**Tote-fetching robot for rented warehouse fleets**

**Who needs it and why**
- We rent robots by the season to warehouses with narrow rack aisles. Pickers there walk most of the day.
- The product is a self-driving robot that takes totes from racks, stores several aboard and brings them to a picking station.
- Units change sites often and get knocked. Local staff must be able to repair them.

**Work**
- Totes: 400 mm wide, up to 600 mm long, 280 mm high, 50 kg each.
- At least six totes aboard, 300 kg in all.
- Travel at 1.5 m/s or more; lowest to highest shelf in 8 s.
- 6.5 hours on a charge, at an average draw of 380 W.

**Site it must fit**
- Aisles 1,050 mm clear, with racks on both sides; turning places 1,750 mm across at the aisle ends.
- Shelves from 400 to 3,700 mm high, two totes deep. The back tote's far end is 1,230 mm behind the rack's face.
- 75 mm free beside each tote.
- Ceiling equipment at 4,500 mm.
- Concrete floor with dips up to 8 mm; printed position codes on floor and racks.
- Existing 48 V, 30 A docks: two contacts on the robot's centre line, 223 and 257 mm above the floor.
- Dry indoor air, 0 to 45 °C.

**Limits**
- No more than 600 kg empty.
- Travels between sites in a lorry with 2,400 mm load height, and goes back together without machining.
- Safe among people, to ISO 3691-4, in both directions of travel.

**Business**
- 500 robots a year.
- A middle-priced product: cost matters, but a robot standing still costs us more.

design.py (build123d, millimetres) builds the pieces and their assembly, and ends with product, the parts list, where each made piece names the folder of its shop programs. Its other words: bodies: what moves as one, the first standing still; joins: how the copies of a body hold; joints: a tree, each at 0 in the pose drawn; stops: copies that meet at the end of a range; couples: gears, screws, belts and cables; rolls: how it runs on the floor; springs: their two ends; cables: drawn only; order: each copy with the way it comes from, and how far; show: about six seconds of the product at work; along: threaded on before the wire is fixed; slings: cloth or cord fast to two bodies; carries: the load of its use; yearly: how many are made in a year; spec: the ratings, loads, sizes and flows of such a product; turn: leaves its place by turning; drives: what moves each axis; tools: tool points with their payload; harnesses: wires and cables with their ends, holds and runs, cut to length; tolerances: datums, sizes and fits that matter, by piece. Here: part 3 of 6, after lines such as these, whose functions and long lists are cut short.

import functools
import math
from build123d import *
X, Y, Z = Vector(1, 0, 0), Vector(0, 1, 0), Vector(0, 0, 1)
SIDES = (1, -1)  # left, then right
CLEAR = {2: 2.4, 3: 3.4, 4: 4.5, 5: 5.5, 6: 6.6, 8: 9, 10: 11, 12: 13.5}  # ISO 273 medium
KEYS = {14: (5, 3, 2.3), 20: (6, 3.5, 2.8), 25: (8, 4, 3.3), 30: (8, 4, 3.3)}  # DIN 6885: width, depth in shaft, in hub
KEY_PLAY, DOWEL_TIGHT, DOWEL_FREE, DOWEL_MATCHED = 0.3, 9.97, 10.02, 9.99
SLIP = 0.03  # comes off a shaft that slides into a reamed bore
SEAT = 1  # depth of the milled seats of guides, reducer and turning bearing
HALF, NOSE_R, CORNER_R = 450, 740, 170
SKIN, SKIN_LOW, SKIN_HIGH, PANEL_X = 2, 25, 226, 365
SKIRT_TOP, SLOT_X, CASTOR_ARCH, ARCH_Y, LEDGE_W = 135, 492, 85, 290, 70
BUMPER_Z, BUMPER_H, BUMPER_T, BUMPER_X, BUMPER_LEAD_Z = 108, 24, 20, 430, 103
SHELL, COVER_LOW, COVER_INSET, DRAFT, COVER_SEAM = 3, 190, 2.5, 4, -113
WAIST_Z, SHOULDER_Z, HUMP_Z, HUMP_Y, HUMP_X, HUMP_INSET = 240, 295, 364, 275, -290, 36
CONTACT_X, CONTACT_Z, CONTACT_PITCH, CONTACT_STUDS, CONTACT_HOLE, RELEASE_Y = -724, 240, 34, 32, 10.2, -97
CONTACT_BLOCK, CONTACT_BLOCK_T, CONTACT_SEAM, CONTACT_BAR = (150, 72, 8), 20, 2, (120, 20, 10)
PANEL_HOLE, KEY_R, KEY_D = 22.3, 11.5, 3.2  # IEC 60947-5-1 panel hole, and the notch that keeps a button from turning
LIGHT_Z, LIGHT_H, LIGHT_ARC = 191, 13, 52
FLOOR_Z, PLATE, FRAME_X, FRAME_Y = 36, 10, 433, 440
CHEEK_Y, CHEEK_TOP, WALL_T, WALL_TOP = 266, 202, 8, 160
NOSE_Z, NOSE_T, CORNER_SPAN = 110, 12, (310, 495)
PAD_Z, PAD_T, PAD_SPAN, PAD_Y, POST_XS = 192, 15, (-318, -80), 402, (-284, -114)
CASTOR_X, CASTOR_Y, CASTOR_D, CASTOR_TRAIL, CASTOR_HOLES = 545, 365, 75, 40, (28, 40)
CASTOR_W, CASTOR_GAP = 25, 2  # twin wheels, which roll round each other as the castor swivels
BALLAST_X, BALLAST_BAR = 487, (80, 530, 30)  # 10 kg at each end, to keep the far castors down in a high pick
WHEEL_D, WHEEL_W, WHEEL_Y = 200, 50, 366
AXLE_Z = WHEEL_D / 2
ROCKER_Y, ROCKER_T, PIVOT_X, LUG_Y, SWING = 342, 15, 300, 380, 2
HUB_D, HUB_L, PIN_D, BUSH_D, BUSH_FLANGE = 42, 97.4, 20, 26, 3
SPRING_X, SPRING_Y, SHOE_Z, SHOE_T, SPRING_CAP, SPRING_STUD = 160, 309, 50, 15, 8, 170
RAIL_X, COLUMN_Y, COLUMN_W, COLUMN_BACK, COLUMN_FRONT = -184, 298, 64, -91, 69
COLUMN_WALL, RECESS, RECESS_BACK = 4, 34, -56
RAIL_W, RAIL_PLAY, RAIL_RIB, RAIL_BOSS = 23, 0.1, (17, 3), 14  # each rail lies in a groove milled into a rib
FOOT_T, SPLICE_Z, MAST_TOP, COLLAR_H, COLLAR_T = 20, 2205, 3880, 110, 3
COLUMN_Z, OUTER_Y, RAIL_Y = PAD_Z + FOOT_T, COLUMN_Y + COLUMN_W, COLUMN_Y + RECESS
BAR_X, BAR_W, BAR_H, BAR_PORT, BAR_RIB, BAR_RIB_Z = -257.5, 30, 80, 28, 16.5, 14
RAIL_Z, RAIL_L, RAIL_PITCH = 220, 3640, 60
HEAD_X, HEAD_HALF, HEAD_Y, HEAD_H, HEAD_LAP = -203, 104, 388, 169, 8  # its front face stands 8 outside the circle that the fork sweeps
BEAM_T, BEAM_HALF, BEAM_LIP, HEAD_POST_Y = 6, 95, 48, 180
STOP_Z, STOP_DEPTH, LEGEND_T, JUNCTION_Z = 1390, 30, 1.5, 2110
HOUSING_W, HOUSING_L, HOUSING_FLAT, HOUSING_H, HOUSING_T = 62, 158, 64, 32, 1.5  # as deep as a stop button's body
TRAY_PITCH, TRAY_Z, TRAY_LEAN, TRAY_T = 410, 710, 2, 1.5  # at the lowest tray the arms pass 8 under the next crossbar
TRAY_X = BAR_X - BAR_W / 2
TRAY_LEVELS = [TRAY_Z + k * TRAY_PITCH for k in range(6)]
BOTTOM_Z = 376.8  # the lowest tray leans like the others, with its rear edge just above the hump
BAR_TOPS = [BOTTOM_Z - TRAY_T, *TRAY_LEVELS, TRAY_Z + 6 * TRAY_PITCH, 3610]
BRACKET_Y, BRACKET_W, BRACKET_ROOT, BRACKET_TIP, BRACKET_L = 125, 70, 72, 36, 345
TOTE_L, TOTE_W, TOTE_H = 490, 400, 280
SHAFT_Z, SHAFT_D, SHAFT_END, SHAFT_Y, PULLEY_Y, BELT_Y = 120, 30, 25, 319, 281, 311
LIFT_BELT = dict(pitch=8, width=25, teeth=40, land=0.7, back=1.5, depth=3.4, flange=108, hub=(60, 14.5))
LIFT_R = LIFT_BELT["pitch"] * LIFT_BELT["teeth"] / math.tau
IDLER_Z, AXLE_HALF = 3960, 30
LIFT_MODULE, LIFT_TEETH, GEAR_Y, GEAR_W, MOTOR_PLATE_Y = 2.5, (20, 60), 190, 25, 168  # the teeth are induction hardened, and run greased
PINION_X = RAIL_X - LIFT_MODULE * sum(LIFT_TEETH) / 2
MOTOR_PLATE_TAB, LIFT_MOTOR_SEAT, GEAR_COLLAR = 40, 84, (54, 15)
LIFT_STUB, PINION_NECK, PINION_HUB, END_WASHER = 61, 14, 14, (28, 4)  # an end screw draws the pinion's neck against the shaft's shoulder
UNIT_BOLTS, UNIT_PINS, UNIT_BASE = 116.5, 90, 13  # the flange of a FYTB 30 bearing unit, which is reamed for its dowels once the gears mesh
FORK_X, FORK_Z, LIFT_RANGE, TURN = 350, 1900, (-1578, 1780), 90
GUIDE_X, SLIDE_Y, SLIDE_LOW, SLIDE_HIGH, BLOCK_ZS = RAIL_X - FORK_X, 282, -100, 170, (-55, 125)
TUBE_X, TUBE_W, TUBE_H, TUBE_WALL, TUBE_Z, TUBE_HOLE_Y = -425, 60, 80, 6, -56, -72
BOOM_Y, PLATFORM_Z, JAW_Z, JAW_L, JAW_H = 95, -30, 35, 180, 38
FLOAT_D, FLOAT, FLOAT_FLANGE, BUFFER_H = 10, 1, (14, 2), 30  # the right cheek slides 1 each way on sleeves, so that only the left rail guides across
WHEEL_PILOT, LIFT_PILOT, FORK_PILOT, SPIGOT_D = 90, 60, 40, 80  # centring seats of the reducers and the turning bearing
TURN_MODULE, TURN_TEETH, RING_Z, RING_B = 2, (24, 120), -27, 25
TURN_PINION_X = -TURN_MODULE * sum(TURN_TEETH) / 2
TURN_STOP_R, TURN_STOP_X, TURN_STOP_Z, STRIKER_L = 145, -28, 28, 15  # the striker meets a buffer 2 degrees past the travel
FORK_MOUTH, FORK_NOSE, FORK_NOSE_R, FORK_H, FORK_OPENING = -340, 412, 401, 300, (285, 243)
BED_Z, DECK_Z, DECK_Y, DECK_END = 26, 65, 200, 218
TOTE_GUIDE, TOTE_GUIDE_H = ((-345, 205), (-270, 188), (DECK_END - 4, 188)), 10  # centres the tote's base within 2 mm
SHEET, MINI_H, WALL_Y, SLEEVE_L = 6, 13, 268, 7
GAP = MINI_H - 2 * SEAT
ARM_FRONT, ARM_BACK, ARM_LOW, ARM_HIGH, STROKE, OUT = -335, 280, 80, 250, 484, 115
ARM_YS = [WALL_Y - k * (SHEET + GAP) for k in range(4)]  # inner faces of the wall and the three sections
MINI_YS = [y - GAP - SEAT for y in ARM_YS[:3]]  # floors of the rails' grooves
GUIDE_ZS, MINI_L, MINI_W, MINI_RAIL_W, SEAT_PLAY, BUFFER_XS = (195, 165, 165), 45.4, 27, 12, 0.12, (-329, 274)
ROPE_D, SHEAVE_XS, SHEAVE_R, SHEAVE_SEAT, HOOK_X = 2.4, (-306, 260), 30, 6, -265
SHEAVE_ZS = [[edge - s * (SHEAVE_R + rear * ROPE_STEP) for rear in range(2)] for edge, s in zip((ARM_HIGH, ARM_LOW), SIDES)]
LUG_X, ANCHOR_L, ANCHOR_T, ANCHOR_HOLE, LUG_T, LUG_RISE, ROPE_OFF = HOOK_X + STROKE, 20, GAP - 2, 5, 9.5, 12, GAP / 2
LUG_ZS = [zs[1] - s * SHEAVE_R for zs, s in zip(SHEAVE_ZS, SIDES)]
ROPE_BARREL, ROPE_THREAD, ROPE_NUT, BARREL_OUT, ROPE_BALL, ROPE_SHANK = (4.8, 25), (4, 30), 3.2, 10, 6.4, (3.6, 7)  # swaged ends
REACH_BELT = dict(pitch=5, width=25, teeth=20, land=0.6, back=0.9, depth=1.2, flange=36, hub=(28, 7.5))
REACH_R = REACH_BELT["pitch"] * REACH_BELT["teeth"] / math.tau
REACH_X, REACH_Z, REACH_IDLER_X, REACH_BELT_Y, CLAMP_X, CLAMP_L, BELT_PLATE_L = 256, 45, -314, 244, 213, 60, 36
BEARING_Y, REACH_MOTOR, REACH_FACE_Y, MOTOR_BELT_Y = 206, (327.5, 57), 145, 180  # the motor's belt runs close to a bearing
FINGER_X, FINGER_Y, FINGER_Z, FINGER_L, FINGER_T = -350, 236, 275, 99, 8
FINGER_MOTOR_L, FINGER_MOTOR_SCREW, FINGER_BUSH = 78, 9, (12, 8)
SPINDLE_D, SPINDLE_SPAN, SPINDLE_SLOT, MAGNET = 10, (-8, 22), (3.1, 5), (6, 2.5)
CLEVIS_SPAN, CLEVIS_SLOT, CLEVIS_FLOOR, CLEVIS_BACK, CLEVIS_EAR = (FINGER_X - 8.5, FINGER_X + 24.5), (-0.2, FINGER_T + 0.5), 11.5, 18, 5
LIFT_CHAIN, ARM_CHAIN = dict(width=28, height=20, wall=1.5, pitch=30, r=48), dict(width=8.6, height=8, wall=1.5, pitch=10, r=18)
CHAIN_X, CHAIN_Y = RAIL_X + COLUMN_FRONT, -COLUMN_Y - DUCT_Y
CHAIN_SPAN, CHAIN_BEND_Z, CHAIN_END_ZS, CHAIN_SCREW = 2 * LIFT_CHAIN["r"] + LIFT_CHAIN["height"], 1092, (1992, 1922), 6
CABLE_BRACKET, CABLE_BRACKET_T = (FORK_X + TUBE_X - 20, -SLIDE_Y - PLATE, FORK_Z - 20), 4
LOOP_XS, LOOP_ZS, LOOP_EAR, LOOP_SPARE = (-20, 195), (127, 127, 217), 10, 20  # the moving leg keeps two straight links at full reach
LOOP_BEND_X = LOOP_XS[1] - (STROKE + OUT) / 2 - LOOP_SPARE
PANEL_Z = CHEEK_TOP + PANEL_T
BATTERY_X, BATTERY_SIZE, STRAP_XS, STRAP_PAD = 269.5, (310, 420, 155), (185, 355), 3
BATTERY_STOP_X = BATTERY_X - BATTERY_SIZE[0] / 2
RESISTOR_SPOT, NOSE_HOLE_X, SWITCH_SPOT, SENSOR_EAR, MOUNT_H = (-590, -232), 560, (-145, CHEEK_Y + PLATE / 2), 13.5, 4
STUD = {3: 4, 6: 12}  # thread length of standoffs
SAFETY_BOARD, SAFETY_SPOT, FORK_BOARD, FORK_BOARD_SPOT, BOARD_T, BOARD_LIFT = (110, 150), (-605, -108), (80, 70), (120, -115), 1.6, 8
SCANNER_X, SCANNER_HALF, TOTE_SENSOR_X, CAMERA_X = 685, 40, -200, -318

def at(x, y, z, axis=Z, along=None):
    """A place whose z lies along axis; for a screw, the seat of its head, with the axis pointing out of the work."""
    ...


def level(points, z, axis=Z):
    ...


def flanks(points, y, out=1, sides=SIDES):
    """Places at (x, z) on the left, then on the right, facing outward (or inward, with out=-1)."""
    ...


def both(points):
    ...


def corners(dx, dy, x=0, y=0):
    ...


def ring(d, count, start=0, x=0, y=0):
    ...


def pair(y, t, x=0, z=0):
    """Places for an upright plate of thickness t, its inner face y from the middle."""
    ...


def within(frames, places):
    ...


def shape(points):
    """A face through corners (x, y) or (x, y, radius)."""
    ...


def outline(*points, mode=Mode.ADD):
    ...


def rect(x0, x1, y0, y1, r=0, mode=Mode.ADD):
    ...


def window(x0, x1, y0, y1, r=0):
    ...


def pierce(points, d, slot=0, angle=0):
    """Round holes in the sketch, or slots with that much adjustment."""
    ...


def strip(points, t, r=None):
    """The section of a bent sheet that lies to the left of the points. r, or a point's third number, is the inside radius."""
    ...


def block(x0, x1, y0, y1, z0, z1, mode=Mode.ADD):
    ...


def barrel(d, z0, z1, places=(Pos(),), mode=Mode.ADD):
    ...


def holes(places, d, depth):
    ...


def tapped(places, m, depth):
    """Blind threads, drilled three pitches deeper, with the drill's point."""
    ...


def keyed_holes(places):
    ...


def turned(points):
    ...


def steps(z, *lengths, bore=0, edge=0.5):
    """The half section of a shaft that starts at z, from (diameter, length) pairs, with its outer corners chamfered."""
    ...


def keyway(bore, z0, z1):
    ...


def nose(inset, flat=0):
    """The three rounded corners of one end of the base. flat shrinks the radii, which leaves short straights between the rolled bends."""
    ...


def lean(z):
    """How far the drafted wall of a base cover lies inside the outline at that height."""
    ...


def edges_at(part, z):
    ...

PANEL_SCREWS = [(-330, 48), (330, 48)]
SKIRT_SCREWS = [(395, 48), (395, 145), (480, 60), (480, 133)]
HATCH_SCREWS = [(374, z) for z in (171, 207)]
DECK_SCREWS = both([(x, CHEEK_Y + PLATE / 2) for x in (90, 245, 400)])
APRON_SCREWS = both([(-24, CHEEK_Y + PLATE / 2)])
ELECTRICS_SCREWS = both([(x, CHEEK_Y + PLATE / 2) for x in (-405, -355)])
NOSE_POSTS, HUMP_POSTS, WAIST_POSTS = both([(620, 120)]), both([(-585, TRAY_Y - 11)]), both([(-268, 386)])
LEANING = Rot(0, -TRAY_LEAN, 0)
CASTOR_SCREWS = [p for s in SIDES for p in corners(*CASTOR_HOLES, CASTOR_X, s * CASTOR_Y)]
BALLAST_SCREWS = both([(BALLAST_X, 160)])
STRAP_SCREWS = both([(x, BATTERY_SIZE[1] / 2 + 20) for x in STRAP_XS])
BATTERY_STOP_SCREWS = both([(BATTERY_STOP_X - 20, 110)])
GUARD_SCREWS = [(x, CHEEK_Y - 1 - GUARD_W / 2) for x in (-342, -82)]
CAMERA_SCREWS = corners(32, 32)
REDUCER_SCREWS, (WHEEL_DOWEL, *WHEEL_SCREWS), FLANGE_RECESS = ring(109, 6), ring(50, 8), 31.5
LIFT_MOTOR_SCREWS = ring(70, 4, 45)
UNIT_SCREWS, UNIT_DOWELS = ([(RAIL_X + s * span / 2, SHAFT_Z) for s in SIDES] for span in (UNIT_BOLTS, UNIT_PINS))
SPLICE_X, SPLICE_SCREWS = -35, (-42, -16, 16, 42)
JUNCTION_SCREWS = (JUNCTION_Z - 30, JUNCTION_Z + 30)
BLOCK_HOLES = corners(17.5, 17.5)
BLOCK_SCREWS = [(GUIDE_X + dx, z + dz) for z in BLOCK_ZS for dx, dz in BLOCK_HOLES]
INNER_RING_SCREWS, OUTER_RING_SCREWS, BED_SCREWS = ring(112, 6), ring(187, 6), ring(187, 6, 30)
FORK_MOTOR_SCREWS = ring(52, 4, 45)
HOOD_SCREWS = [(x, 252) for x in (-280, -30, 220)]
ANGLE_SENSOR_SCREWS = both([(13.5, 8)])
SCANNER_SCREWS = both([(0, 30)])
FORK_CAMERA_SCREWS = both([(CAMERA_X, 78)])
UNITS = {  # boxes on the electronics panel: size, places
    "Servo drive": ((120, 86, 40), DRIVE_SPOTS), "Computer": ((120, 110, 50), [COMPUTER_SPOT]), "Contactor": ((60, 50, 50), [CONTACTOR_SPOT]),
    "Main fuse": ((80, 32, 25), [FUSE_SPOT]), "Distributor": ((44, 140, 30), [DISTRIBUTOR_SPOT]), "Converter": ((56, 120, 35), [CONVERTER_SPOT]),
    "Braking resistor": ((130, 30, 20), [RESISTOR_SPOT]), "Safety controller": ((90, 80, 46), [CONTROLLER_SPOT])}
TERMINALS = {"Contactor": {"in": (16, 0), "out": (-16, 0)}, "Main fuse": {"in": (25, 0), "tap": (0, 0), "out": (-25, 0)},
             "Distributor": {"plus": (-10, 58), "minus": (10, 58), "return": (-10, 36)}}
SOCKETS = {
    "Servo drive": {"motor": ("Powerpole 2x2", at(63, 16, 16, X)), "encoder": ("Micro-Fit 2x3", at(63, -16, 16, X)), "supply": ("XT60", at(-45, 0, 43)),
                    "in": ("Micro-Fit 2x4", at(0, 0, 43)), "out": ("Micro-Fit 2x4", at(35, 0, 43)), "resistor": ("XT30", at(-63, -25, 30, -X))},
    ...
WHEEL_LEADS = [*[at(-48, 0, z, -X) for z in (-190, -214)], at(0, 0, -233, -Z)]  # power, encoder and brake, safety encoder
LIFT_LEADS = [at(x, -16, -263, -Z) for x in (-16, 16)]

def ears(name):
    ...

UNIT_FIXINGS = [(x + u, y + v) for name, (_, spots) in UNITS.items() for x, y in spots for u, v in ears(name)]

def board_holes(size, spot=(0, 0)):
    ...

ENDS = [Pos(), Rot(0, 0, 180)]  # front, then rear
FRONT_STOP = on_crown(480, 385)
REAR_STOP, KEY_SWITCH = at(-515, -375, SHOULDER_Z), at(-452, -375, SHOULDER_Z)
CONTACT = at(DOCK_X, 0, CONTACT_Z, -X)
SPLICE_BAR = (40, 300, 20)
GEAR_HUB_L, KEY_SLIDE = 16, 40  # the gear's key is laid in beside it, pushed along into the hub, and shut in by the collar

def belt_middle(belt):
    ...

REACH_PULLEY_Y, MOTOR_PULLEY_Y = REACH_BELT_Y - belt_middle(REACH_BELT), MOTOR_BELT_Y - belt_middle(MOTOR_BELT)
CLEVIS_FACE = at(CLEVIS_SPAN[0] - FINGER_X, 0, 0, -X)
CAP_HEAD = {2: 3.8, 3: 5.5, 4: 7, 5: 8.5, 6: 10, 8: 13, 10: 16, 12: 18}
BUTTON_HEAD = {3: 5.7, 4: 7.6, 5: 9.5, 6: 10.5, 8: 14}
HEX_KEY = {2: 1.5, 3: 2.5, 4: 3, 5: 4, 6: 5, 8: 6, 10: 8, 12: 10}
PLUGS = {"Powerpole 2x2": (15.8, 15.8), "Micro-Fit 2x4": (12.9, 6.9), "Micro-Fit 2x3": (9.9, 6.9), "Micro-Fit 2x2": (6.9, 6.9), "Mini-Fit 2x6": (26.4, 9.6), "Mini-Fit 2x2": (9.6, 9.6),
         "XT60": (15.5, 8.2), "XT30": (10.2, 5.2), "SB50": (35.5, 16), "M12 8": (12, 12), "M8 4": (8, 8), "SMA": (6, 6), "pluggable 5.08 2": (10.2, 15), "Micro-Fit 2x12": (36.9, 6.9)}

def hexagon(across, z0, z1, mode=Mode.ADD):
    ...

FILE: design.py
def sockets(unit):
    for kind, mouth in SOCKETS[unit].values():
        w, h = PLUGS[kind]
        with Locations(mouth * Pos(0, 0, -2)):
            Box(w + 3, h + 3, 4)
        with Locations(mouth):
            Box(w + 0.4, h + 0.4, 5, mode=Mode.SUBTRACT)


@functools.cache
def make_screw(name):
    standard, size = name.split()
    m, length = map(int, size[1:].split("x"))
    r, tip = m / 2, min(0.12 * m, 0.6)
    if standard == "ISO4762":
        head, key = [(r, 0), (CAP_HEAD[m] / 2, 0), (CAP_HEAD[m] / 2, 0.9 * m), (CAP_HEAD[m] / 2 - 0.1 * m, m), (0, m)], HEX_KEY[m]
    elif standard == "ISO7380":
        rim = BUTTON_HEAD[m] / 2
        head, key = [(r, 0), (rim, 0), (rim, 0.12 * m), (0.8 * rim, 0.35 * m), (0.42 * rim, 0.55 * m), (0, 0.55 * m)], 0.62 * m
    elif standard == "ISO10642":
        head, key = [(r, -0.62 * m), (1.12 * m, 0), (0, 0)], 0.66 * m
    else:
        head, key = [(r, 0), (0, 0)], 0.5 * m
    with BuildPart() as screw:
        turned([(0, -length), (r - tip, -length), (r, tip - length), *head])
        hexagon(key, head[-1][1] - 0.35 * m, head[-1][1], Mode.SUBTRACT)
    return screw.part


def make_nut(m, across, height):
    with BuildPart() as nut:
        hexagon(across, 0, height)
        Hole(m / 2)
    return nut.part


def make_dowel(d, length):
    with BuildPart() as dowel:
        turned(steps(0, (d, length), edge=d / 10))
    return dowel.part


def make_key(bore, length):
    width, inside, outside = KEYS[bore]
    with BuildPart() as key:
        with BuildSketch(Plane.YZ.offset(-inside)):
            SlotOverall(length - 0.2, width, rotation=90)
        extrude(amount=inside + outside - KEY_PLAY)
    return key.part


def make_standoff(m, length, stud=None):
    with BuildPart() as standoff:
        hexagon(CAP_HEAD[m], 0, length)
        barrel(m, -(stud or STUD[m]), 0)
        holes([at(0, 0, length)], m, STUD[m] + 3)
    return standoff.part


def make_buffer(d, height, m, stud):
    with BuildPart() as buffer:
        turned([(0, -stud), (m / 2, -stud), (m / 2, 0), (d / 2, 0), (d / 2, height, d / 10), (0, height)])
    return buffer.part


def make_sleeve(bore, *lengths):
    with BuildPart() as sleeve:
        turned(steps(0, *lengths, bore=bore, edge=0.2))
    return sleeve.part


def make_grommet(hole, wall):
    with BuildPart() as grommet:
        turned(steps(-wall - 1.5, (hole + 1, 1.5), (hole, wall), (hole + 3, 1.5), bore=hole - 2.5, edge=0.2))
    return grommet.part


def make_castor_plate():
    with BuildPart() as plate:
        with BuildSketch():
            RectangleRounded(76, 100, 10)
            pierce(corners(*CASTOR_HOLES), CLEAR[10])
        extrude(amount=-5)
        barrel(66, -12, -5)
    return plate.part


CASTOR_AXLE = at(-CASTOR_TRAIL, 0, CASTOR_D / 2 - NOSE_Z, Y)
CASTOR_TWINS = flanks([(-CASTOR_TRAIL, CASTOR_D / 2 - NOSE_Z)], (CASTOR_GAP + CASTOR_W) / 2)


def make_castor_fork():
    inside = CASTOR_W + CASTOR_GAP
    with BuildPart() as fork:
        with BuildSketch(Plane.XZ):
            low = CASTOR_D / 2 - NOSE_Z - 14
            outline((-34, -20), (32, -20), (30, -36, 10), (8 - CASTOR_TRAIL, low, 12), (-19 - CASTOR_TRAIL, low, 12))
        extrude(amount=inside + 4, both=True)
        block(-CASTOR_D, CASTOR_D, -inside, inside, -NOSE_Z, -26, Mode.SUBTRACT)
        barrel(68, -20, -12.1)
        barrel(12, -inside - 4.8, inside + 4.8, [CASTOR_AXLE])
    return fork.part


def make_castor_wheel():
    side, hub = CASTOR_W / 2, (CASTOR_W + CASTOR_GAP) / 2 - 0.3
    with BuildPart() as wheel:
        half = [(6.05, hub, 0), (12, hub, 0), (12, side - 3, 0), (26, side - 3, 0), (27, side, 0), (CASTOR_D / 2, side, 4)]
        turned([*half, *[(r, -z, f) for r, z, f in half[::-1]]])
    return wheel.part


def make_wheel_centre():
    r = (FLANGE_RECESS - SLIP) / 2
    with BuildPart() as centre:  # ISO 9409-1-50-7-M6: a spigot for the flange's recess, seven screws and a pin
        turned([(10, -5), (r - 0.5, -5), (r, -4.5), (r, 0), (85, 0), (85, WHEEL_W), (77, WHEEL_W), (75, 10, 5), (10, 10)])
        holes(level(WHEEL_SCREWS, 10), CLEAR[6], 10)
        holes(level([WHEEL_DOWEL], 10), 6.1, 10)
    return centre.part


def make_wheel_tyre():
    with BuildPart() as tyre:
        turned([(85, 0), (WHEEL_D / 2, 0, 5), (WHEEL_D / 2, WHEEL_W, 5), (85, WHEEL_W)])
    return tyre.part


def motor_body(size, z0, z1, plane=Plane.XY):
    """A servo motor's square frame, with the joint of its encoder cap near z0."""
    for low, high, less in ((z0, z0 + 45, 2), (z0 + 45, z1, 0)):
        with BuildSketch(plane.offset(low)) as frame:
            RectangleRounded(size - less, size - less, size / 8)
        extrude(frame.sketch, amount=high - low)


def make_wheel_gearmotor():
    with BuildPart() as case:
        turned(steps(-70, (90, 62), (118, 8), (WHEEL_PILOT - SLIP, 12)))
        motor_body(80, -225, -70)
        holes([at(0, 0, 12)], 63.1, 12)
        holes(level(REDUCER_SCREWS, 0), CLEAR[5], 8)
        barrel(15, -10, 0, WHEEL_LEADS)
    return case.part


def make_wheel_output():
    face = WHEEL_Y - ROCKER_Y
    with BuildPart() as flange:  # ISO 9409-1-50-7-M6
        turned(steps(0.1, (63, face - 0.1)))
        holes([at(0, 0, face)], FLANGE_RECESS, 6)
        holes(level(WHEEL_SCREWS, face), 6, 13)
        holes(level([WHEEL_DOWEL], face), 5.99, 8)  # 6 H7, which grips an m6 dowel
    return flange.part


def make_lift_gearmotor():
    with BuildPart() as case:
        turned(steps(-85, (80, 85), (LIFT_PILOT - SLIP, 4)))
        motor_body(80, -255, -85)
        holes([at(0, 0, 4)], 25.1, 24)
        holes(level(LIFT_MOTOR_SCREWS, 0), 6, 12)
        barrel(15, -10, 0, LIFT_LEADS)
    return case.part


def make_motor_shaft(d, length, key, centre=0):
    """A reducer's output shaft with its key, from the mounting face. centre: the thread of its DIN 332 DR centre hole."""
    width, _, height = KEYS[d]
    with BuildPart() as shaft:
        turned(steps(-19.9, (d + 5, 24.9), (d - SLIP, length - 5)))
        block(0, d / 2 + height - KEY_PLAY, -width / 2, width / 2, length - key - 2, length - 2)
        if centre:
            tapped([at(0, 0, length)], centre, 16)
    return shaft.part


def make_turn_gearmotor():
    with BuildPart() as case:
        block(-36, 32, -31, 31, -62, 0)
        fillet(case.edges().filter_by(Axis.Z), 5)
        motor_body(58, -200, -34, Plane.YZ.shift_origin((0, 0, -32)))
        barrel(FORK_PILOT - SLIP, 0, 4)
        holes([at(0, 0, 4)], 19.1, 24)
        holes(level(FORK_MOTOR_SCREWS, 0), 5, 12)
        sockets("Turn gearmotor")
    return case.part


def make_reach_gearmotor():
    with BuildPart() as case:
        turned(steps(-60, (60, 60), (FORK_PILOT - SLIP, 4)))
        motor_body(60, -240, -60)
        holes([at(0, 0, 4)], 19.1, 24)
        holes(level(FORK_MOTOR_SCREWS, 0), 5, 12)
        sockets("Reach gearmotor")
    return case.part


def make_finger_gearmotor():
    with BuildPart() as case:
        turned(steps(-FINGER_MOTOR_L, (20, 12), (22, FINGER_MOTOR_L - 12)))
        holes([at(0, 0, 0)], 6.1, 8)
        holes(level(both([(0, FINGER_MOTOR_SCREW)]), 0), 2, 5)
    return case.part


def make_finger_shaft():
    root, tang = CLEVIS_SPAN[1] - FINGER_X - SPINDLE_SPAN[1] - 0.5, SPINDLE_SLOT[0] - 0.1
    with BuildPart() as shaft:
        barrel(5.98, -7.9, root + SPINDLE_SLOT[1])
        for s in SIDES:
            block(-3, 3, s * tang / 2, s * 3, root, root + SPINDLE_SLOT[1], Mode.SUBTRACT)
    return shaft.part


def make_angle_sensor():
    with BuildPart() as sensor:
        with BuildSketch():
            rect(-8, CLEVIS_BACK, -12, 12, 3)
            pierce(ANGLE_SENSOR_SCREWS, CLEAR[3])
        extrude(amount=2)
        barrel(15, 2, 7)
        holes([at(0, 0, 0, -Z)], 12, 1)
    return sensor.part


def make_bearing_housing():
    with BuildPart() as housing:
        with BuildSketch():
            outline((-98, 0, 17), (0, -44, 38), (98, 0, 17), (0, 44, 38))
            pierce([(s * UNIT_BOLTS / 2, 0) for s in SIDES], 11.5)
            pierce([(s * UNIT_PINS / 2, 0) for s in SIDES], 5.01)
        extrude(amount=UNIT_BASE)
        barrel(76, UNIT_BASE, 30)
        Hole(19.9)
    return housing.part


def make_bearing_insert():
    with BuildPart() as insert:
        turned(steps(2.1, (39.7, 38.1), bore=SHAFT_D))
        holes([at(20, 0, 35, X)], 6, 7)
    return insert.part


COLLAR_SLIT, COLLAR_GRIP = 0.8, 9
COLLAR_SEATS = [at(s * (GEAR_COLLAR[0] + SHAFT_D) / 4, COLLAR_GRIP, 0, Y) for s in SIDES]


def make_gear_collar(hole):
    """One half of the two-piece collar."""
    d, width = GEAR_COLLAR
    with BuildPart() as half:
        turned(steps(-width / 2, (d, width), bore=SHAFT_D))
        split(bisect_by=Plane.ZX.offset(COLLAR_SLIT))
        barrel(10.5, 0, d / 2, COLLAR_SEATS, Mode.SUBTRACT)
        holes(COLLAR_SEATS, hole, COLLAR_GRIP)
    return half.part


def make_turn_bearing_outer():
    with BuildPart() as outer:
        turned([(74, 0), (105, 0, 1), (105, RING_B, 1), (74, RING_B), (74, 19.5), (81, 12.5), (74, 5.5)])
        with Locations(*level(OUTER_RING_SCREWS + BED_SCREWS, 0, -Z)):
            CounterBoreHole(4.5, 7, 8.6, RING_B)
    return outer.part


def make_turn_bearing_inner():
    with BuildPart() as inner:
        turned([(45, 0, 1), (73.9, 0), (73.9, 5.5), (80.9, 12.5), (73.9, 19.5), (73.9, RING_B), (45, RING_B, 1)])
        holes(level(ring(112, 12), RING_B), 8, RING_B)
    return inner.part


def pulley_rim(belt, z):
    """Teeth between two flanges, with the belt's middle at z."""
    r, half, pitch = belt["pitch"] * belt["teeth"] / math.tau - belt["land"], belt["width"] / 2 + 1, belt["pitch"]
    with BuildSketch(Plane.XY.offset(z)) as teeth:
        Circle(r)
        with PolarLocations(r, belt["teeth"]):
            add(shape([(0.3, -0.36 * pitch), (0.3, 0.36 * pitch), (-belt["depth"], 0.22 * pitch), (-belt["depth"], -0.22 * pitch)]), mode=Mode.SUBTRACT)
    extrude(teeth.sketch, amount=half, both=True)
    barrel(belt["flange"], -1, 1, [Pos(0, 0, z + s * (half + 1)) for s in SIDES])


def make_pulley(belt, bore, screw):
    d, length = belt["hub"]
    with BuildPart() as pulley:
        pulley_rim(belt, belt_middle(belt))
        barrel(d, 0, length)
        Hole(bore / 2)
        keyway(bore, 0, 60)
        holes([at(d / 2, 0, length / 2, X)], screw, d / 2)
    return pulley.part


def make_top_pulley():
    with BuildPart() as pulley:
        pulley_rim(LIFT_BELT, 0)
        barrel(LIFT_BELT["hub"][0], -18, 18)
        Hole(18.5)
        holes([at(0, 0, 18), at(0, 0, -18, -Z)], 41.98, 14)  # N7 seats of two 6004 bearings
    return pulley.part


def make_reach_idler():
    with BuildPart() as idler:
        pulley_rim(REACH_BELT, 0)
        Hole(8.05)
    return idler.part


def make_belt(belt, centres):
    r = belt["pitch"] * belt["teeth"] / math.tau
    with BuildPart() as loop:
        with BuildSketch():
            with Locations((centres / 2, 0)):
                SlotCenterToCenter(centres, 2 * (r + belt["back"]))
                SlotCenterToCenter(centres, 2 * (r - belt["land"]), mode=Mode.SUBTRACT)
        extrude(amount=belt["width"] / 2, both=True)
    return loop.part


def make_sheave():
    rim, groove, low, high = SHEAVE_R + 2, SHEAVE_R - ROPE_D / 2, GAP - ANCHOR_T, ANCHOR_T
    with BuildPart() as sheave:
        turned([(10.05, low), (rim, low), (rim, ROPE_OFF - 2.3), (groove, ROPE_OFF - 1, 1.2), (groove, ROPE_OFF + 1, 1.2), (rim, ROPE_OFF + 2.3), (rim, high),
                (11.1, high), (11.1, high - 0.9), (10.05, high - 0.9)])
    return sheave.part


def make_sheave_hub():
    """The bearing's inner ring, with a guard that keeps the rope in the groove."""
    with BuildPart() as hub:
        turned([(3.2, 0), (12, 0), (12, 1.9), (10, 1.9), (10, ANCHOR_T - 0.8), (11, ANCHOR_T - 0.8), (11, ANCHOR_T), (6.9, ANCHOR_T),
                (6.9, SHEAVE_SEAT + 0.18), (3.2, SHEAVE_SEAT - 3.52)])
        block(10, SHEAVE_R + 4, -5, 5, 0, 1.2)
        block(SHEAVE_R + 2.8, SHEAVE_R + 4, -5, 5, 0, ANCHOR_T)
    return hub.part


def make_rope_stud():
    with BuildPart() as stud:
        turned(steps(0, ROPE_BARREL, ROPE_THREAD, edge=0.3))
    return stud.part


def make_rope_ball():
    with BuildPart() as ball:  # MS20664 ball with a single shank
        Sphere(ROPE_BALL / 2)
        barrel(ROPE_SHANK[0], 0, ROPE_SHANK[1])
    return ball.part


def rail_section(width, height, waist, play=0):
    w, n = width / 2 + play, waist / 2 + play
    half = [(w, -play), (w, 0.45 * height), (n, 0.58 * height), (n, 0.68 * height), (w, 0.8 * height), (w, height + play)]
    return Plane.YZ * shape([*half, *[(-y, z) for y, z in half[::-1]]])


def make_lift_rail():
    with BuildPart() as rail:
        extrude(rail_section(RAIL_W, 22, 16.6), amount=RAIL_L)
        with Locations(*[(20 + RAIL_PITCH * k, 0, 22) for k in range(RAIL_L // RAIL_PITCH + 1)]):
            CounterBoreHole(3.5, 5.5, 9, 22)
    return rail.part


def make_lift_block():
    with BuildPart() as runner:
        block(-29, 29, -24, 24, 5.5, 40)
        block(-42, 42, -23, 23, 5.5, 38)
        extrude(rail_section(RAIL_W, 22, 16.6, 0.05), amount=42, both=True, mode=Mode.SUBTRACT)
        holes(level(BLOCK_HOLES, 40), 6, 8)
    return runner.part


def make_arm_rail():
    with BuildPart() as rail:
        extrude(rail_section(MINI_RAIL_W, 8, 10), amount=295, both=True)
        with Locations((0, 0, 8)), GridLocations(25, 0, 24, 1):
            CounterBoreHole(1.75, 3, 4.5, 8)
    return rail.part


def make_arm_block():
    with BuildPart() as runner:
        block(-16.2, 16.2, -MINI_W / 2, MINI_W / 2, 3, MINI_H)
        block(-MINI_L / 2, MINI_L / 2, -13, 13, 3, MINI_H - 0.5)
        extrude(rail_section(MINI_RAIL_W, 8, 10, 0.05), amount=MINI_L, both=True, mode=Mode.SUBTRACT)
        holes(level(corners(10, 10), MINI_H), 3, 3.5)
    return runner.part


def make_arm_buffer():
    with BuildPart() as buffer:  # its tongue lies in the rail's groove
        block(-5, 5, -10, 10, SEAT + 0.2, SLEEVE_L)
        block(-5, 5, 0.2 - MINI_RAIL_W / 2, MINI_RAIL_W / 2 - 0.2, 0, SLEEVE_L)
        Hole(2.55)
    return buffer.part


def make_unit(name):
    """A box on the electronics panel, with two ears, its sockets and its terminal studs."""
    length, width, height = UNITS[name][0]
    with BuildPart() as unit:
        block(-length / 2, length / 2, -width / 2, width / 2, 0, height)
        fillet(unit.edges().filter_by(Axis.Z), 3)
        with BuildSketch():
            RectangleRounded(length + 24 * (length >= width), width + 24 * (length < width), 3)
            pierce(ears(name), CLEAR[4])
        extrude(amount=4)
        if name in SOCKETS:
            sockets(name)
        for x, y in TERMINALS.get(name, {}).values():
            barrel(6, 0, 14, [Pos(x, y, height)])
    return unit.part


def make_battery():
    with BuildPart() as pack:
        Box(*BATTERY_SIZE, align=(Align.CENTER, Align.CENTER, Align.MIN))
        fillet(pack.edges().filter_by(Axis.Z), 8)
        fillet(edges_at(pack, BATTERY_SIZE[2]), 4)
        for s in SIDES:  # sunk handles
            block(-50, 50, s * 130, s * 165, BATTERY_SIZE[2] - 18, BATTERY_SIZE[2], Mode.SUBTRACT)
        sockets("Battery")
    return pack.part


def make_strap_pad():
    with BuildPart() as pad:  # as it is before the strap squeezes it
        block(-20, 20, -180, 180, -4, 0)
    return pad.part


def make_scanner():
    with BuildPart() as scanner:
        block(-SCANNER_HALF, SCANNER_HALF, -SCANNER_HALF, SCANNER_HALF, 0, 38)
        fillet(scanner.edges().filter_by(Axis.Z), 8)
        turned([(0, 38), (30, 38), (35, 68), (36, 68), (36, 78, 3), (0, 78)])
        holes(level(SCANNER_SCREWS, 0, -Z), 4, 10)
    return scanner.part


def make_sounder():
    with BuildPart() as sounder:
        turned([(0, -10), (3, -10), (3, 0), (21, 0), (21, 26, 3), (5, 26), (5, 20), (0, 20)])
    return sounder.part

def make_floor_camera():
    with BuildPart() as camera:
        with BuildSketch():
            RectangleRounded(78, 78, 6)
            pierce(CAMERA_SCREWS, CLEAR[5])
        extrude(amount=4)
        block(-25, 25, -25, 25, 4, 100)
        holes([at(0, 0, 0, -Z)], 44, 50)
        sockets("Floor camera")
    return camera.part


def make_fork_camera():
    with BuildPart() as camera:
        block(-15, 15, -70, 70, 0, 32)
        fillet(camera.edges().filter_by(Axis.X).group_by(Axis.Z)[-1], 5)
        block(-10, 10, -84, 84, 0, 4)
        holes(level([(0, y) for _, y in FORK_CAMERA_SCREWS], 4), CLEAR[4], 4)
        holes([at(-15, y, 16, -X) for y in (-48, 0, 48)], 20, 2)  # the lens between two lamps
    return camera.part


def make_sensor(height, half, m):
    """A block sensor with two ears."""
    with BuildPart() as sensor:
        block(-9, 9, -half, half, 0, height)
        block(-18, 18, -7, 7, 0, 4)
        holes(level([(s * SENSOR_EAR, 0) for s in SIDES], 4), CLEAR[m], 4)
    return sensor.part


def panel_key():
    barrel(KEY_D - 0.2, -1.4, LEGEND_T, [Pos(KEY_R, 0)])


def make_stop_button():
    with BuildPart() as button:
        turned([(0, -STOP_DEPTH), (11, -STOP_DEPTH), (11, LEGEND_T), (15, LEGEND_T), (15, 11), (10, 11), (10, 17), (20, 19), (20, 32, 7), (0, 34)])
        panel_key()
    return button.part


def make_legend_plate():
    with BuildPart() as plate:
        barrel(60, 0, LEGEND_T)
        keyed_holes([Pos()])
    return plate.part


def make_key_switch():
    with BuildPart() as switch:
        turned([(0, -40), (11, -40), (11, LEGEND_T), (15, LEGEND_T), (15, 12, 2), (0, 12)])
        panel_key()
        with BuildSketch(Plane.XZ):
            rect(-10, 10, 10, 38, 7)
        extrude(amount=1.5, both=True)
    return switch.part


def make_release_button():
    with BuildPart() as button:
        turned([(0, -22), (11, -22), (11, 0), (15, 0), (15, 9, 2), (12, 9), (12, 6), (0, 6)])
    return button.part


def make_bumper():
    with BuildPart() as bumper:
        with BuildSketch():
            strip([(BUMPER_X, HALF), *nose(0, 4)[::-1], (BUMPER_X, -HALF)], BUMPER_T)
        extrude(amount=BUMPER_H / 2, both=True)
        fillet([e for e in bumper.edges() if e.center().X > NOSE_R + BUMPER_T / 2], 9)
    return bumper.part


def make_corner_light():
    with BuildPart() as light:
        low, high = (CORNER_R - lean(z) for z in (LIGHT_Z, LIGHT_Z + LIGHT_H))
        section = shape([(low, 0), (low + 5, 0, 2), (high + 5, LIGHT_H, 2), (high, LIGHT_H)])
        revolve(Rot(0, 0, -LIGHT_ARC / 2) * (Plane.XZ * section), Axis.Z, LIGHT_ARC)
    return light.part


def make_junction_box():
    with BuildPart() as box:
        block(0, 36, -13, 13, -22, 22)
        block(0, 4, -9, 9, -36, 36)
        block(0, 24, -10, 10, -12, 12, Mode.SUBTRACT)
        holes([at(4, 0, z - JUNCTION_Z, X) for z in JUNCTION_SCREWS], CLEAR[4], 4)
        sockets("Junction box")
    return box.part


def make_antenna():
    with BuildPart() as antenna:
        turned([(0, 0), (25, 0), (25, 14, 4), (6, 16), (4, 130, 3), (0, 130)])
    return antenna.part


def chain_links(chain, legs):
    """An energy chain bent round the origin, its two legs along +x. Crossbars join the side plates at every link."""
    r, wall, half, pitch = chain["r"], chain["wall"], chain["height"] / 2, chain["pitch"]
    for inset, mode in ((0, Mode.ADD), (wall, Mode.SUBTRACT)):
        with BuildSketch() as band:
            Circle(r + half - inset)
            Circle(r - half + inset, mode=Mode.SUBTRACT)
            window(0, 2 * r, -2 * r, 2 * r)
            for s, leg in zip(SIDES, legs):
                rect(0, leg, s * r - half + inset, s * r + half - inset)
        extrude(band.sketch, amount=chain["width"] / 2 - inset, both=True, mode=mode)
    links = [Pos(x, s * r) for s, leg in zip(SIDES, legs) for x in range(pitch // 2, int(leg) - pitch // 2, pitch)]
    count = round(math.pi * r / pitch)
    with Locations(*links, *[Rot(0, 0, 180 * (k + 0.5) / count) * Pos(0, r) for k in range(count)]):
        Box(pitch / 2, 2 * half + 2, chain["width"] - 2 * wall, mode=Mode.SUBTRACT)


def make_lift_chain():
    legs, out = [z - CHAIN_BEND_Z for z in CHAIN_END_ZS], CHAIN_SPAN / 2
    with BuildPart() as chain:
        chain_links(LIFT_CHAIN, [leg - 10 for leg in legs])
        for s, leg in zip(SIDES, legs):  # end brackets
            block(leg - 10, leg + 8, s * out, s * (out - LIFT_CHAIN["wall"]), -LIFT_CHAIN["width"] / 2, LIFT_CHAIN["width"] / 2)
            holes([at(leg, s * out, k * CHAIN_SCREW, Y * s) for k in SIDES], CLEAR[4], LIFT_CHAIN["wall"])
    return chain.part


def make_arm_chain(up):
    legs = [x - k * OUT - LOOP_BEND_X for k, x in enumerate(LOOP_XS)]
    with BuildPart() as chain:
        chain_links(ARM_CHAIN, [leg + 5 for leg in legs][::up])
        for s, leg in zip(SIDES, legs):  # end brackets, each with a slot that holds a nut
            y, face = s * up * LOOP_EAR, s * GAP / 2
            block(leg - 5, leg + 5, y - 4, y + 4, face, face - s * 4.5)
            block(leg - 2.8, leg + 2.8, y - 4, y + 4, face - s * ARM_CHAIN["wall"], 0, Mode.SUBTRACT)
            holes([at(leg, y, face, Z * s)], CLEAR[3], ARM_CHAIN["wall"])
    return chain.part


def make_tie_mount():
    with BuildPart() as mount:
        block(-8, 8, -8, 8, 0, 1)
        block(-4, 4, -3, 3, 1, MOUNT_H)
        block(-2.2, 2.2, -3, 3, 1, MOUNT_H - 1.2, Mode.SUBTRACT)
    return mount.part


def make_tote():
    x, y = TOTE_L / 2, TOTE_W / 2
    with BuildPart() as tote:
        for low, high, inset in ((0, TOTE_H, 14), (14, 20, 4), (TOTE_H - 45, TOTE_H - 41, 0), (TOTE_H - 8, TOTE_H, 0)):  # wall, foot band and double rim
            with BuildSketch(Plane.XY.offset(low)):
                RectangleRounded(TOTE_L - 2 * inset, TOTE_W - 2 * inset, 20 - inset)
            extrude(amount=high - low)
        with BuildSketch(Plane.XY.offset(20)):  # ribs
            for s in SIDES:
                for step in (30, 75):
                    rect(s * (x - step) - 1.5, s * (x - step) + 1.5, 4 - y, y - 4)
                    rect(-x, x, s * (y - step) - 1.5, s * (y - step) + 1.5)
        extrude(amount=TOTE_H - 28)
        with BuildSketch(Plane.XY.offset(3)):
            RectangleRounded(TOTE_L - 33, TOTE_W - 33, 4)
        extrude(amount=TOTE_H, mode=Mode.SUBTRACT)
        with BuildSketch(Plane.YZ):  # hand holes
            rect(-50, 50, TOTE_H - 85, TOTE_H - 52, 10)
        extrude(amount=x, both=True, mode=Mode.SUBTRACT)
    return tote.part


# ---------------------------------------------------------------- Where the copies stand

FORK = Pos(FORK_X, 0, FORK_Z)  # also the carriage's frame
SECTIONS = [FORK * Pos(-k * OUT, 0, 0) for k in range(4)]
ARM_PLATES = ("fork wall", "outer arm", "middle arm", "inner arm")
TRAYS, BOTTOM_TRAY = [Pos(TRAY_X, 0, z) * LEANING for z in TRAY_LEVELS], Pos(TRAY_X, 0, BOTTOM_Z) * LEANING
END_PLATES = [Pos(TRAY_X, s * BRACKET_Y, z) for z in TRAY_LEVELS for s in SIDES]
CASTORS = [Pos(x, y, NOSE_Z) for x, y in corners(CASTOR_X, CASTOR_Y)]
WHEEL_DRIVES, WHEELS = flanks([(0, AXLE_Z)], ROCKER_Y), flanks([(0, AXLE_Z)], WHEEL_Y)
HUB_Y = (CHEEK_Y + PLATE + LUG_Y) / 2
SPRINGS = both([(SPRING_X, SPRING_Y)])
LIFT_MOTOR, LIFT_AXIS = at(PINION_X, MOTOR_PLATE_Y + SEAT, SHAFT_Z, Y), at(RAIL_X, 0, SHAFT_Z, Y)
LIFT_MESH, TURN_MESH = Rot(0, 0, 180 / LIFT_TEETH[0]), Rot(0, 0, 180 + 180 / TURN_TEETH[0])
LIFT_PINION_AT = at(PINION_X, GEAR_Y, SHAFT_Z, Y) * LIFT_MESH
END_WASHER_AT = LIFT_PINION_AT * Pos(0, 0, GEAR_W + 2 + PINION_HUB)
COLLAR_AT = LIFT_AXIS * Pos(0, 0, GEAR_Y - GEAR_HUB_L - GEAR_COLLAR[1] / 2)
BEARING_UNITS, LIFT_PULLEYS, IDLERS = flanks([(RAIL_X, SHAFT_Z)], CHEEK_Y, -1), flanks([(RAIL_X, SHAFT_Z)], PULLEY_Y), flanks([(RAIL_X, IDLER_Z)], BELT_Y)
JAWS = [FORK * Pos(GUIDE_X + LIFT_R, s * (SLIDE_Y + PLATE), JAW_Z) * Rot(90 - 90 * s, 0, 0) for s in SIDES]
TURN_MOTOR = FORK * Pos(TURN_PINION_X, 0, PLATFORM_Z - PLATE)
TURN_STOPS, STRIKER = within([FORK], level(both([(TURN_STOP_X, TURN_STOP_R)]), PLATFORM_Z)), FORK * at(TURN_STOP_R, 0, BED_Z - PLATE, -Z)
TURN_PINION_AT = FORK * Pos(TURN_PINION_X, 0, RING_Z + 3) * TURN_MESH
REACH_AXIS, REACH_DRIVE = FORK * at(REACH_X, 0, REACH_Z, Y), FORK * at(REACH_MOTOR[0], REACH_FACE_Y, REACH_MOTOR[1], Y)
REACH_PULLEYS = within([FORK], flanks([(REACH_X, REACH_Z)], REACH_PULLEY_Y))
SHAFT_PULLEY, MOTOR_PULLEY = REACH_AXIS * Pos(0, 0, MOTOR_PULLEY_Y), REACH_DRIVE * Pos(0, 0, MOTOR_PULLEY_Y - REACH_FACE_Y)
MOTOR_BELT_WAY = Vector(REACH_MOTOR[0] - REACH_X, 0, REACH_MOTOR[1] - REACH_Z)
PILLOWS = [FORK * at(REACH_X, s * BEARING_Y, REACH_Z, Y * s, X * s) for s in SIDES]
SHEAVES = [SECTIONS[k] * at(x, s * ARM_YS[k], z, Y * -s, X * math.copysign(1, x)) for k in (1, 2) for s in SIDES for x, z in zip(SHEAVE_XS, SHEAVE_ZS[k - 1])]
ROPES = [(k, s, rear) for k in range(2) for s in SIDES for rear in range(2)]
ARM_BUFFERS = [SECTIONS[k + 1] * p for k in range(3) for p in flanks([(x, GUIDE_ZS[k]) for x in BUFFER_XS], MINI_YS[k])]
FINGERS = [SECTIONS[3] * Pos(FINGER_X, s * FINGER_Y, FINGER_Z) * Rot(90 - 90 * s, 0, 0) for s in SIDES]
FINGER_MOTORS = within(FINGERS, [at(CLEVIS_SPAN[1] - FINGER_X, 0, 0, -X)])
SPINDLES, ANGLE_SENSORS = within(FINGERS, [at(0, 0, 0, X)]), within(FINGERS, [CLEVIS_FACE])
FINGER_BLADES = [FINGERS[0], FINGERS[1] * Pos(FINGER_T, 0, 0) * Rot(0, 180, 0)]  # both fold downward
HOUSINGS = flanks([(RAIL_X, STOP_Z)], OUTER_Y)
STOPS = [FRONT_STOP, REAR_STOP, *within(HOUSINGS, [Pos(0, 0, HOUSING_H)])]
FLOAT_SLEEVE = ((FLOAT_D - 0.05, PLATE - SEAT + 2 * FLOAT), FLOAT_FLANGE)
FLOAT_SEATS = within([FORK], flanks(BLOCK_SCREWS, SLIDE_Y + PLATE, -1, [-1]))
JUNCTION = Pos(CHAIN_X, CHAIN_Y, JUNCTION_Z)
CHAIN_ENDS = [at(CHAIN_X + k * CHAIN_SPAN, CHAIN_Y, z, X * SIDES[k], Z) for k, z in enumerate(CHAIN_END_ZS)]
ARM_CHAINS = [SECTIONS[k] * at(LOOP_BEND_X, GAP / 2 - ARM_YS[k], LOOP_ZS[k], -Y) for k in range(3)]
HEAD_POSTS = both([(HEAD_X, HEAD_POST_Y)])
FLIP, BEAM_TOP, NOSE_TOP, DECK_LEVEL = Rot(180, 0, 0), MAST_TOP + BEAM_T, NOSE_Z + NOSE_T, CHEEK_TOP + SHELL
IDLER_SLEEVE = ((22, 2), (16, 31.2), (22, WALL_Y - REACH_BELT_Y - 15.6))
IDLER_SEATS = within([FORK], flanks([(REACH_IDLER_X, REACH_Z)], WALL_Y - sum(length for _, length in IDLER_SLEEVE)))
IDLER_SLOTS, IDLER_WASHER_T = within([FORK], flanks([(REACH_IDLER_X, REACH_Z)], WALL_Y + SHEET)), 2  # a large washer bridges each slot


def axis_of(place):
    return place.z_axis.direction


def place_of(copy):
    name, _, number = copy.rpartition("-")
    return {**MADE, **BOUGHT, **SCREWS}[name][-1][int(number) - 1]


def facing(frame, x, y, z, inward, up):
    """Left and right places whose y points off an arm plate's face."""
    return [frame * at(x, s * y, z, Z * up, X * (-s * inward * up)) for s in SIDES]


def anchor(k, s, rear, lug):
    """Where a rope leaves its hook or its lug, pointing toward its sheave."""
    way, up = SIDES[not rear], SIDES[k] * SIDES[lug]
    return SECTIONS[k + 2 * lug] * at((HOOK_X, LUG_X)[lug] + way * ANCHOR_L / 2, s * (ARM_YS[k + 1] - ROPE_OFF), SHEAVE_ZS[k][rear] + up * SHEAVE_R, X * way)


ROPE_STUDS = [anchor(k, s, rear, lug=rear) * at(0, 0, BARREL_OUT, -Z) for k, s, rear in ROPES]
ROPE_BALLS = [anchor(k, s, rear, lug=not rear) * Pos(0, 0, -ANCHOR_L - math.sqrt(ROPE_BALL ** 2 - ANCHOR_HOLE ** 2) / 2) for k, s, rear in ROPES]


def on_key(frames, bore, z, length):
    """Set screws that bear on a key."""
    return within(frames, [at(bore / 2 + KEYS[bore][2] - KEY_PLAY + length, 0, z, X)])


BLUE, FRAME, GREY, BLACK, SILVER = "#2b2fb4 paint", "#1c1d26 paint", "#c9cbcd paint", "#17181b paint", "#c8cad2 paint"
STEEL, MILD, BAR, ALLOY, BENT, PROFILE = "mild steel S235", "steel DC01", "steel C45", "aluminium 6061-T6", "aluminium 5052-H32", "aluminium 6063-T6"
OILED, ZINC, NATURAL = "blackened steel", "zinc steel", "anodised aluminium"
DARK = "black anodised aluminium"

MADE = {  # material, finish, places
    "Floor plate": (STEEL, FRAME, [Pos(0, 0, FLOOR_Z - PLATE)]),
    "Frame cheek": (STEEL, FRAME, pair(CHEEK_Y, PLATE)),
    "Bulkhead": (STEEL, FRAME, within(ENDS, [Pos(FRAME_X, 0, 0)])),
    "Nose plate": (STEEL, FRAME, within(ENDS, [Pos(0, 0, NOSE_Z)])),
    "Corner plate": (STEEL, FRAME, within(ENDS, level(both([(0, FRAME_Y + WALL_T / 2)]), 0))),
    "Left mast pad": (STEEL, FRAME, [Pos(0, 0, PAD_Z - PAD_T / 2)]),
    "Right mast pad": (STEEL, FRAME, [Pos(0, 0, PAD_Z - PAD_T / 2)]),
    "Mast post": (STEEL, FRAME, [p for x in POST_XS for p in pair(CHEEK_Y + PLATE, PAD_Y - CHEEK_Y - PLATE, x, FLOOR_Z)]),
    "Pivot lug": (STEEL, FRAME, pair(LUG_Y, PLATE, PIVOT_X, AXLE_Z)),
    "Lift motor plate": (STEEL, FRAME, [Pos(PINION_X, MOTOR_PLATE_Y, SHAFT_Z)]),
    "Rocker plate": (STEEL, FRAME, pair(ROCKER_Y, ROCKER_T, 0, AXLE_Z)),
    "Rocker hub": (STEEL, FRAME, flanks([(PIVOT_X, AXLE_Z)], HUB_Y)),
    "Spring shoe": (STEEL, FRAME, [Pos(x, y, SHOE_Z) * turn for (x, y), turn in zip(SPRINGS, ENDS)]),
    "Pivot pin": (BAR, OILED, flanks([(PIVOT_X, AXLE_Z)], HUB_Y)),
    "Spring post": (BAR, ZINC, level(SPRINGS, FLOOR_Z)),
    "Suspension spring": ("spring steel", OILED, level(SPRINGS, SHOE_Z + SHOE_T)),
    "Rebound pad": ("rubber NR", "black rubber", level(SPRINGS, FLOOR_Z)),
    "Battery strap": (MILD, ZINC, [Pos(x, 0, FLOOR_Z) for x in STRAP_XS]),
    "Battery stop": (MILD, ZINC, [Pos(BATTERY_STOP_X, 0, FLOOR_Z)]),
    "Gear guard": (MILD, ZINC, [Pos(0, GUARD_SCREWS[0][1], FLOOR_Z)]),
    "Ballast bar": (STEEL, FRAME, within(ENDS, [Pos(BALLAST_X, 0, NOSE_Z - BALLAST_BAR[2] / 2)])),
    "Electronics panel": (BENT, "aluminium", [Pos(0, 0, CHEEK_TOP)]),
    "Safety board": ("FR4", "green", [Pos(*SAFETY_SPOT, PANEL_Z + BOARD_LIFT)]),
    "Lift shaft": (BAR, OILED, [LIFT_AXIS]),
    "Lift gear": (BAR, OILED, [LIFT_AXIS * Pos(0, 0, GEAR_Y)]),
    "Lift pinion": ("alloy steel 42CrMo4", OILED, [LIFT_PINION_AT]),
    "Front cover": ("ABS", BLUE, [Pos()]),
    "Rear cover": ("ABS V0", BLUE, [Pos()]),
    "Side panel": (MILD, BLUE, pair(HALF - SKIN, SKIN)),
    "Skirt": (MILD, BLUE, ENDS),
    "Skirt ledge": (MILD, BLUE, within(ENDS, [Pos(0, 0, SKIRT_TOP - SKIN)])),
    "Hatch": (MILD, BLUE, within(ENDS, [Pos(0, HALF, 0)])),
    "Deck panel": (MILD, "#d9d9d6 paint", [Pos(0, 0, DECK_LEVEL)]),
    "Mast foot cover": (MILD, GREY, [Pos(0, 0, DECK_LEVEL)]),
    "Contact bracket": (STEEL, FRAME, [Pos()]),
    "Contact block": ("acetal (POM)", "#2b2fb4 plastic", [CONTACT]),
    "Contact bar": ("copper", "nickel", within([CONTACT], level(both([(0, CONTACT_PITCH / 2)]), CONTACT_BLOCK_T + CONTACT_BAR[2] / 2))),
    "Left column foot": (STEEL, ZINC, [Pos(0, 0, PAD_Z)]),
    "Right column foot": (STEEL, ZINC, [Pos(0, 0, PAD_Z)]),
    "Left lower column": (PROFILE, NATURAL, [Pos(RAIL_X, COLUMN_Y, COLUMN_Z)]),
    "Right lower column": (PROFILE, NATURAL, [Pos(RAIL_X, -COLUMN_Y, COLUMN_Z)]),
    "Left upper column": (PROFILE, NATURAL, [Pos(RAIL_X, COLUMN_Y, SPLICE_Z)]),
    "Right upper column": (PROFILE, NATURAL, [Pos(RAIL_X, -COLUMN_Y, SPLICE_Z)]),
    "Splice bar": (STEEL, ZINC, flanks([(RAIL_X + SPLICE_X, SPLICE_Z)], OUTER_Y - COLUMN_WALL - SPLICE_BAR[2] / 2)),
    "Splice collar": (STEEL, SILVER, flanks([(RAIL_X, SPLICE_Z)], OUTER_Y)),
    "Stop housing": (MILD, "#e4e4e6 paint", HOUSINGS),
    "Bottom crossbar": (PROFILE, NATURAL, [Pos(BAR_X, 0, BAR_TOPS[0] - BAR_H / 2)]),
    "Crossbar": (PROFILE, NATURAL, [Pos(BAR_X, 0, z - BAR_H / 2) for z in BAR_TOPS[1:]]),
    "Head beam": (STEEL, "#8e9196 paint", [Pos(HEAD_X, 0, MAST_TOP)]),
    "Idler cheek": (STEEL, "#8e9196 paint", [p for y in (AXLE_HALF, -AXLE_HALF - BEAM_T) for p in pair(BELT_Y + y, BEAM_T, RAIL_X, BEAM_TOP)]),
    "Jack post": (STEEL, "#8e9196 paint", [p for y in (AXLE_HALF - PLATE, -AXLE_HALF) for p in pair(BELT_Y + y, PLATE, RAIL_X, BEAM_TOP)]),
    "Idler axle": (BAR, OILED, IDLERS),
    "Head cover": ("ABS", SILVER, [Pos(HEAD_X, 0, MAST_TOP)]),
    "Bottom tray": (MILD, GREY, [BOTTOM_TRAY]),
    "Tray": (MILD, GREY, TRAYS),
    "Tray bracket": (MILD, GREY, within(TRAYS, level(both([(0, BRACKET_Y)]), 0))),
    "Bracket end plate": (STEEL, GREY, END_PLATES),
    "Tray sill": (STEEL, GREY, [*TRAYS, BOTTOM_TRAY]),
    "Tray stop": (STEEL, "#e4e4e6 paint", [*TRAYS, BOTTOM_TRAY]),
    "Left carriage cheek": (STEEL, BLACK, [FORK * Pos(0, SLIDE_Y, 0)]),
    "Right carriage cheek": (STEEL, BLACK, [FORK * Pos(0, -SLIDE_Y, 0)]),
    "Block shim": ("stainless steel 304", "stainless steel", within([FORK], flanks([(GUIDE_X, z) for z in BLOCK_ZS], SLIDE_Y + PLATE - SEAT, sides=[1]))),
    "Carriage beam": (STEEL, BLACK, [FORK * Pos(TUBE_X, 0, TUBE_Z)]),
    "Carriage boom": (STEEL, BLACK, within([FORK], pair(BOOM_Y, PLATE))),
    "Carriage platform": (STEEL, BLACK, [FORK * Pos(0, 0, PLATFORM_Z)]),
    "Turn stop": (STEEL, BLACK, TURN_STOPS),
    "Cable bracket": (STEEL, BLACK, [Pos(*CABLE_BRACKET)]),
    "Toothed lift jaw": (ALLOY, NATURAL, JAWS),
    "Plain lift jaw": (ALLOY, NATURAL, JAWS),
    "Bearing spigot": (ALLOY, NATURAL, [FORK * Pos(0, 0, PLATFORM_Z)]),
    "Turn pinion": ("alloy steel 42CrMo4", OILED, [TURN_PINION_AT]),
    "Ring gear": (BAR, OILED, [FORK * Pos(0, 0, RING_Z + RING_B)]),
    "Fork plate": (ALLOY, DARK, [FORK * Pos(0, 0, BED_Z)]),
    "Left fork wall": (BENT, DARK, [FORK]),
    "Right fork wall": (BENT, DARK, [FORK]),
    "Fork deck": ("stainless steel 304", "stainless steel", [FORK * Pos(0, 0, BED_Z)]),
    "Tote guide": ("stainless steel 304", "stainless steel", [FORK * Pos(0, 0, DECK_Z + TOTE_GUIDE_H / 2) * turn for turn in (Pos(), FLIP)]),
    "Fork cover": ("ABS", "#f1f1f1 paint", [FORK]),
    "Fork board": ("FR4", "green", [FORK * Pos(*FORK_BOARD_SPOT, BED_Z + BOARD_LIFT)]),
    "Reach shaft": (BAR, OILED, [REACH_AXIS]),
    "Bearing block": (ALLOY, NATURAL, PILLOWS),
    "Reach motor mount": (ALLOY, NATURAL, [REACH_DRIVE]),
    **{f"{hand} {name}": (ALLOY, DARK, [SECTIONS[k] * Pos(0, s * ARM_YS[k], 0)]) for k, name in enumerate(ARM_PLATES) if k for hand, s in zip(("Left", "Right"), SIDES)},
    "Pusher": (BENT, DARK, [SECTIONS[3]]),
    "Reach clamp": (ALLOY, NATURAL, facing(SECTIONS[1], CLAMP_X, REACH_BELT_Y, 0, -1, 1)),
    "Reach belt plate": (ALLOY, NATURAL, facing(SECTIONS[1], CLAMP_X, REACH_BELT_Y, REACH_Z + REACH_R - REACH_BELT["land"], -1, 1)),
    "Rope hook": (ALLOY, DARK, facing(FORK, HOOK_X, ARM_YS[0], ARM_HIGH, 1, 1) + facing(SECTIONS[1], HOOK_X, ARM_YS[1], ARM_LOW, 1, -1)),
    "Rope lug": (ALLOY, DARK, [p for k, up in enumerate(SIDES) for p in facing(SECTIONS[k + 2], LUG_X, ARM_YS[k + 2] + SHEET, LUG_ZS[k], -1, up)]),
    "Finger clevis": (ALLOY, DARK, FINGERS),
    "Finger spindle": ("stainless steel 304", "stainless steel", SPINDLES),
    "Finger": ("stainless steel 304", "stainless steel", FINGER_BLADES),
}

COVER_SEATS = level(NOSE_POSTS, DECK_LEVEL) + level(WAIST_POSTS, WAIST_Z) + level(HEAD_POSTS, MAST_TOP + HEAD_H)
CONTACT_SEATS, WASHER_T = within([CONTACT], level(corners(CONTACT_STUDS, CONTACT_PITCH / 2), 0, -Z)), 1.6
HOOD_SEATS, HOOD_WASHER_T = within([FORK], level(both(HOOD_SCREWS), FORK_H)), 1.2

# Screws and nuts are set with medium thread lock. Those through the ABS covers have a dry locking patch instead.
SCREWS = {  # standard, seats
    "Castor screw": ("ISO4762 M10x16", within(ENDS, level(CASTOR_SCREWS, NOSE_Z - 5, -Z))),
    "Ballast screw": ("ISO4762 M10x40", within(ENDS, level(BALLAST_SCREWS, NOSE_Z - BALLAST_BAR[2], -Z))),
    "Pivot set screw": ("ISO4026 M6x10", level(both([(PIVOT_X, LUG_Y + PLATE / 2)]), AXLE_Z + (PIN_D - SLIP) / 2 + 10)),
    "Wheel reducer screw": ("ISO4762 M5x20", within(WHEEL_DRIVES, level(REDUCER_SCREWS, -8, -Z))),
    "Wheel screw": ("ISO4762 M6x20", within(WHEELS, level(WHEEL_SCREWS, 10))),
    "Lift motor screw": ("ISO4762 M6x20", within([LIFT_MOTOR], level(LIFT_MOTOR_SCREWS, PLATE - SEAT))),
    "Bearing unit screw": ("ISO4762 M10x25", flanks(UNIT_SCREWS, CHEEK_Y - UNIT_BASE, -1)),
    "Bearing set screw": ("ISO4026 M6x5", within(BEARING_UNITS, [at(SHAFT_D / 2 + 5, 0, 35, X)])),
    "Gear collar screw": ("ISO4762 M6x20", within([COLLAR_AT * FLIP], COLLAR_SEATS)),
    "Lift set screw": ("ISO4026 M6x10", on_key([LIFT_AXIS], SHAFT_D, GEAR_Y - 8, 10) + on_key(LIFT_PULLEYS, SHAFT_END, LIFT_BELT["hub"][1] / 2, 10)),
    "Lift pinion set screw": ("ISO4026 M5x6", on_key([LIFT_PINION_AT], 20, GEAR_W + 8, 6)),
    "Pinion end screw": ("ISO4762 M6x16", [END_WASHER_AT * Pos(0, 0, END_WASHER[1])]),
    "Guard screw": ("ISO7380 M5x10", level(GUARD_SCREWS, FLOOR_Z + TRAY_T)),
    "Floor camera screw": ("ISO7380 M5x10", level(CAMERA_SCREWS, FLOOR_Z + 4)),
    "Strap screw": ("ISO7380 M6x10", level(STRAP_SCREWS + BATTERY_STOP_SCREWS, FLOOR_Z + SKIN)),
    "Scanner screw": ("ISO4762 M4x20", within(ENDS, level([(SCANNER_X + x, y) for x, y in SCANNER_SCREWS], NOSE_Z, -Z))),
    "Panel screw": ("ISO7380 M6x16", level(ELECTRICS_SCREWS, PANEL_Z)),
    "Unit screw": ("ISO7380 M4x8", level(UNIT_FIXINGS, PANEL_Z + 4)),
    "Safety board screw": ("ISO7380 M3x6", level(board_holes(SAFETY_BOARD, SAFETY_SPOT), PANEL_Z + BOARD_LIFT + BOARD_T)),
    "Deck screw": ("ISO7380 M6x16", level(DECK_SCREWS, DECK_LEVEL + SKIN) + level(APRON_SCREWS, DECK_LEVEL + TRAY_T)),
    "Cover screw": ("ISO7380 M6x16", within(COVER_SEATS, [Pos(0, 0, WASHER_T)])),
    "Skirt screw": ("ISO7380 M6x10", within(ENDS, flanks(SKIRT_SCREWS, HALF)) + flanks(PANEL_SCREWS, HALF)),
    "Hatch screw": ("ISO7380 M4x5", within(ENDS, flanks(HATCH_SCREWS, HALF + SKIN, sides=[1]))),
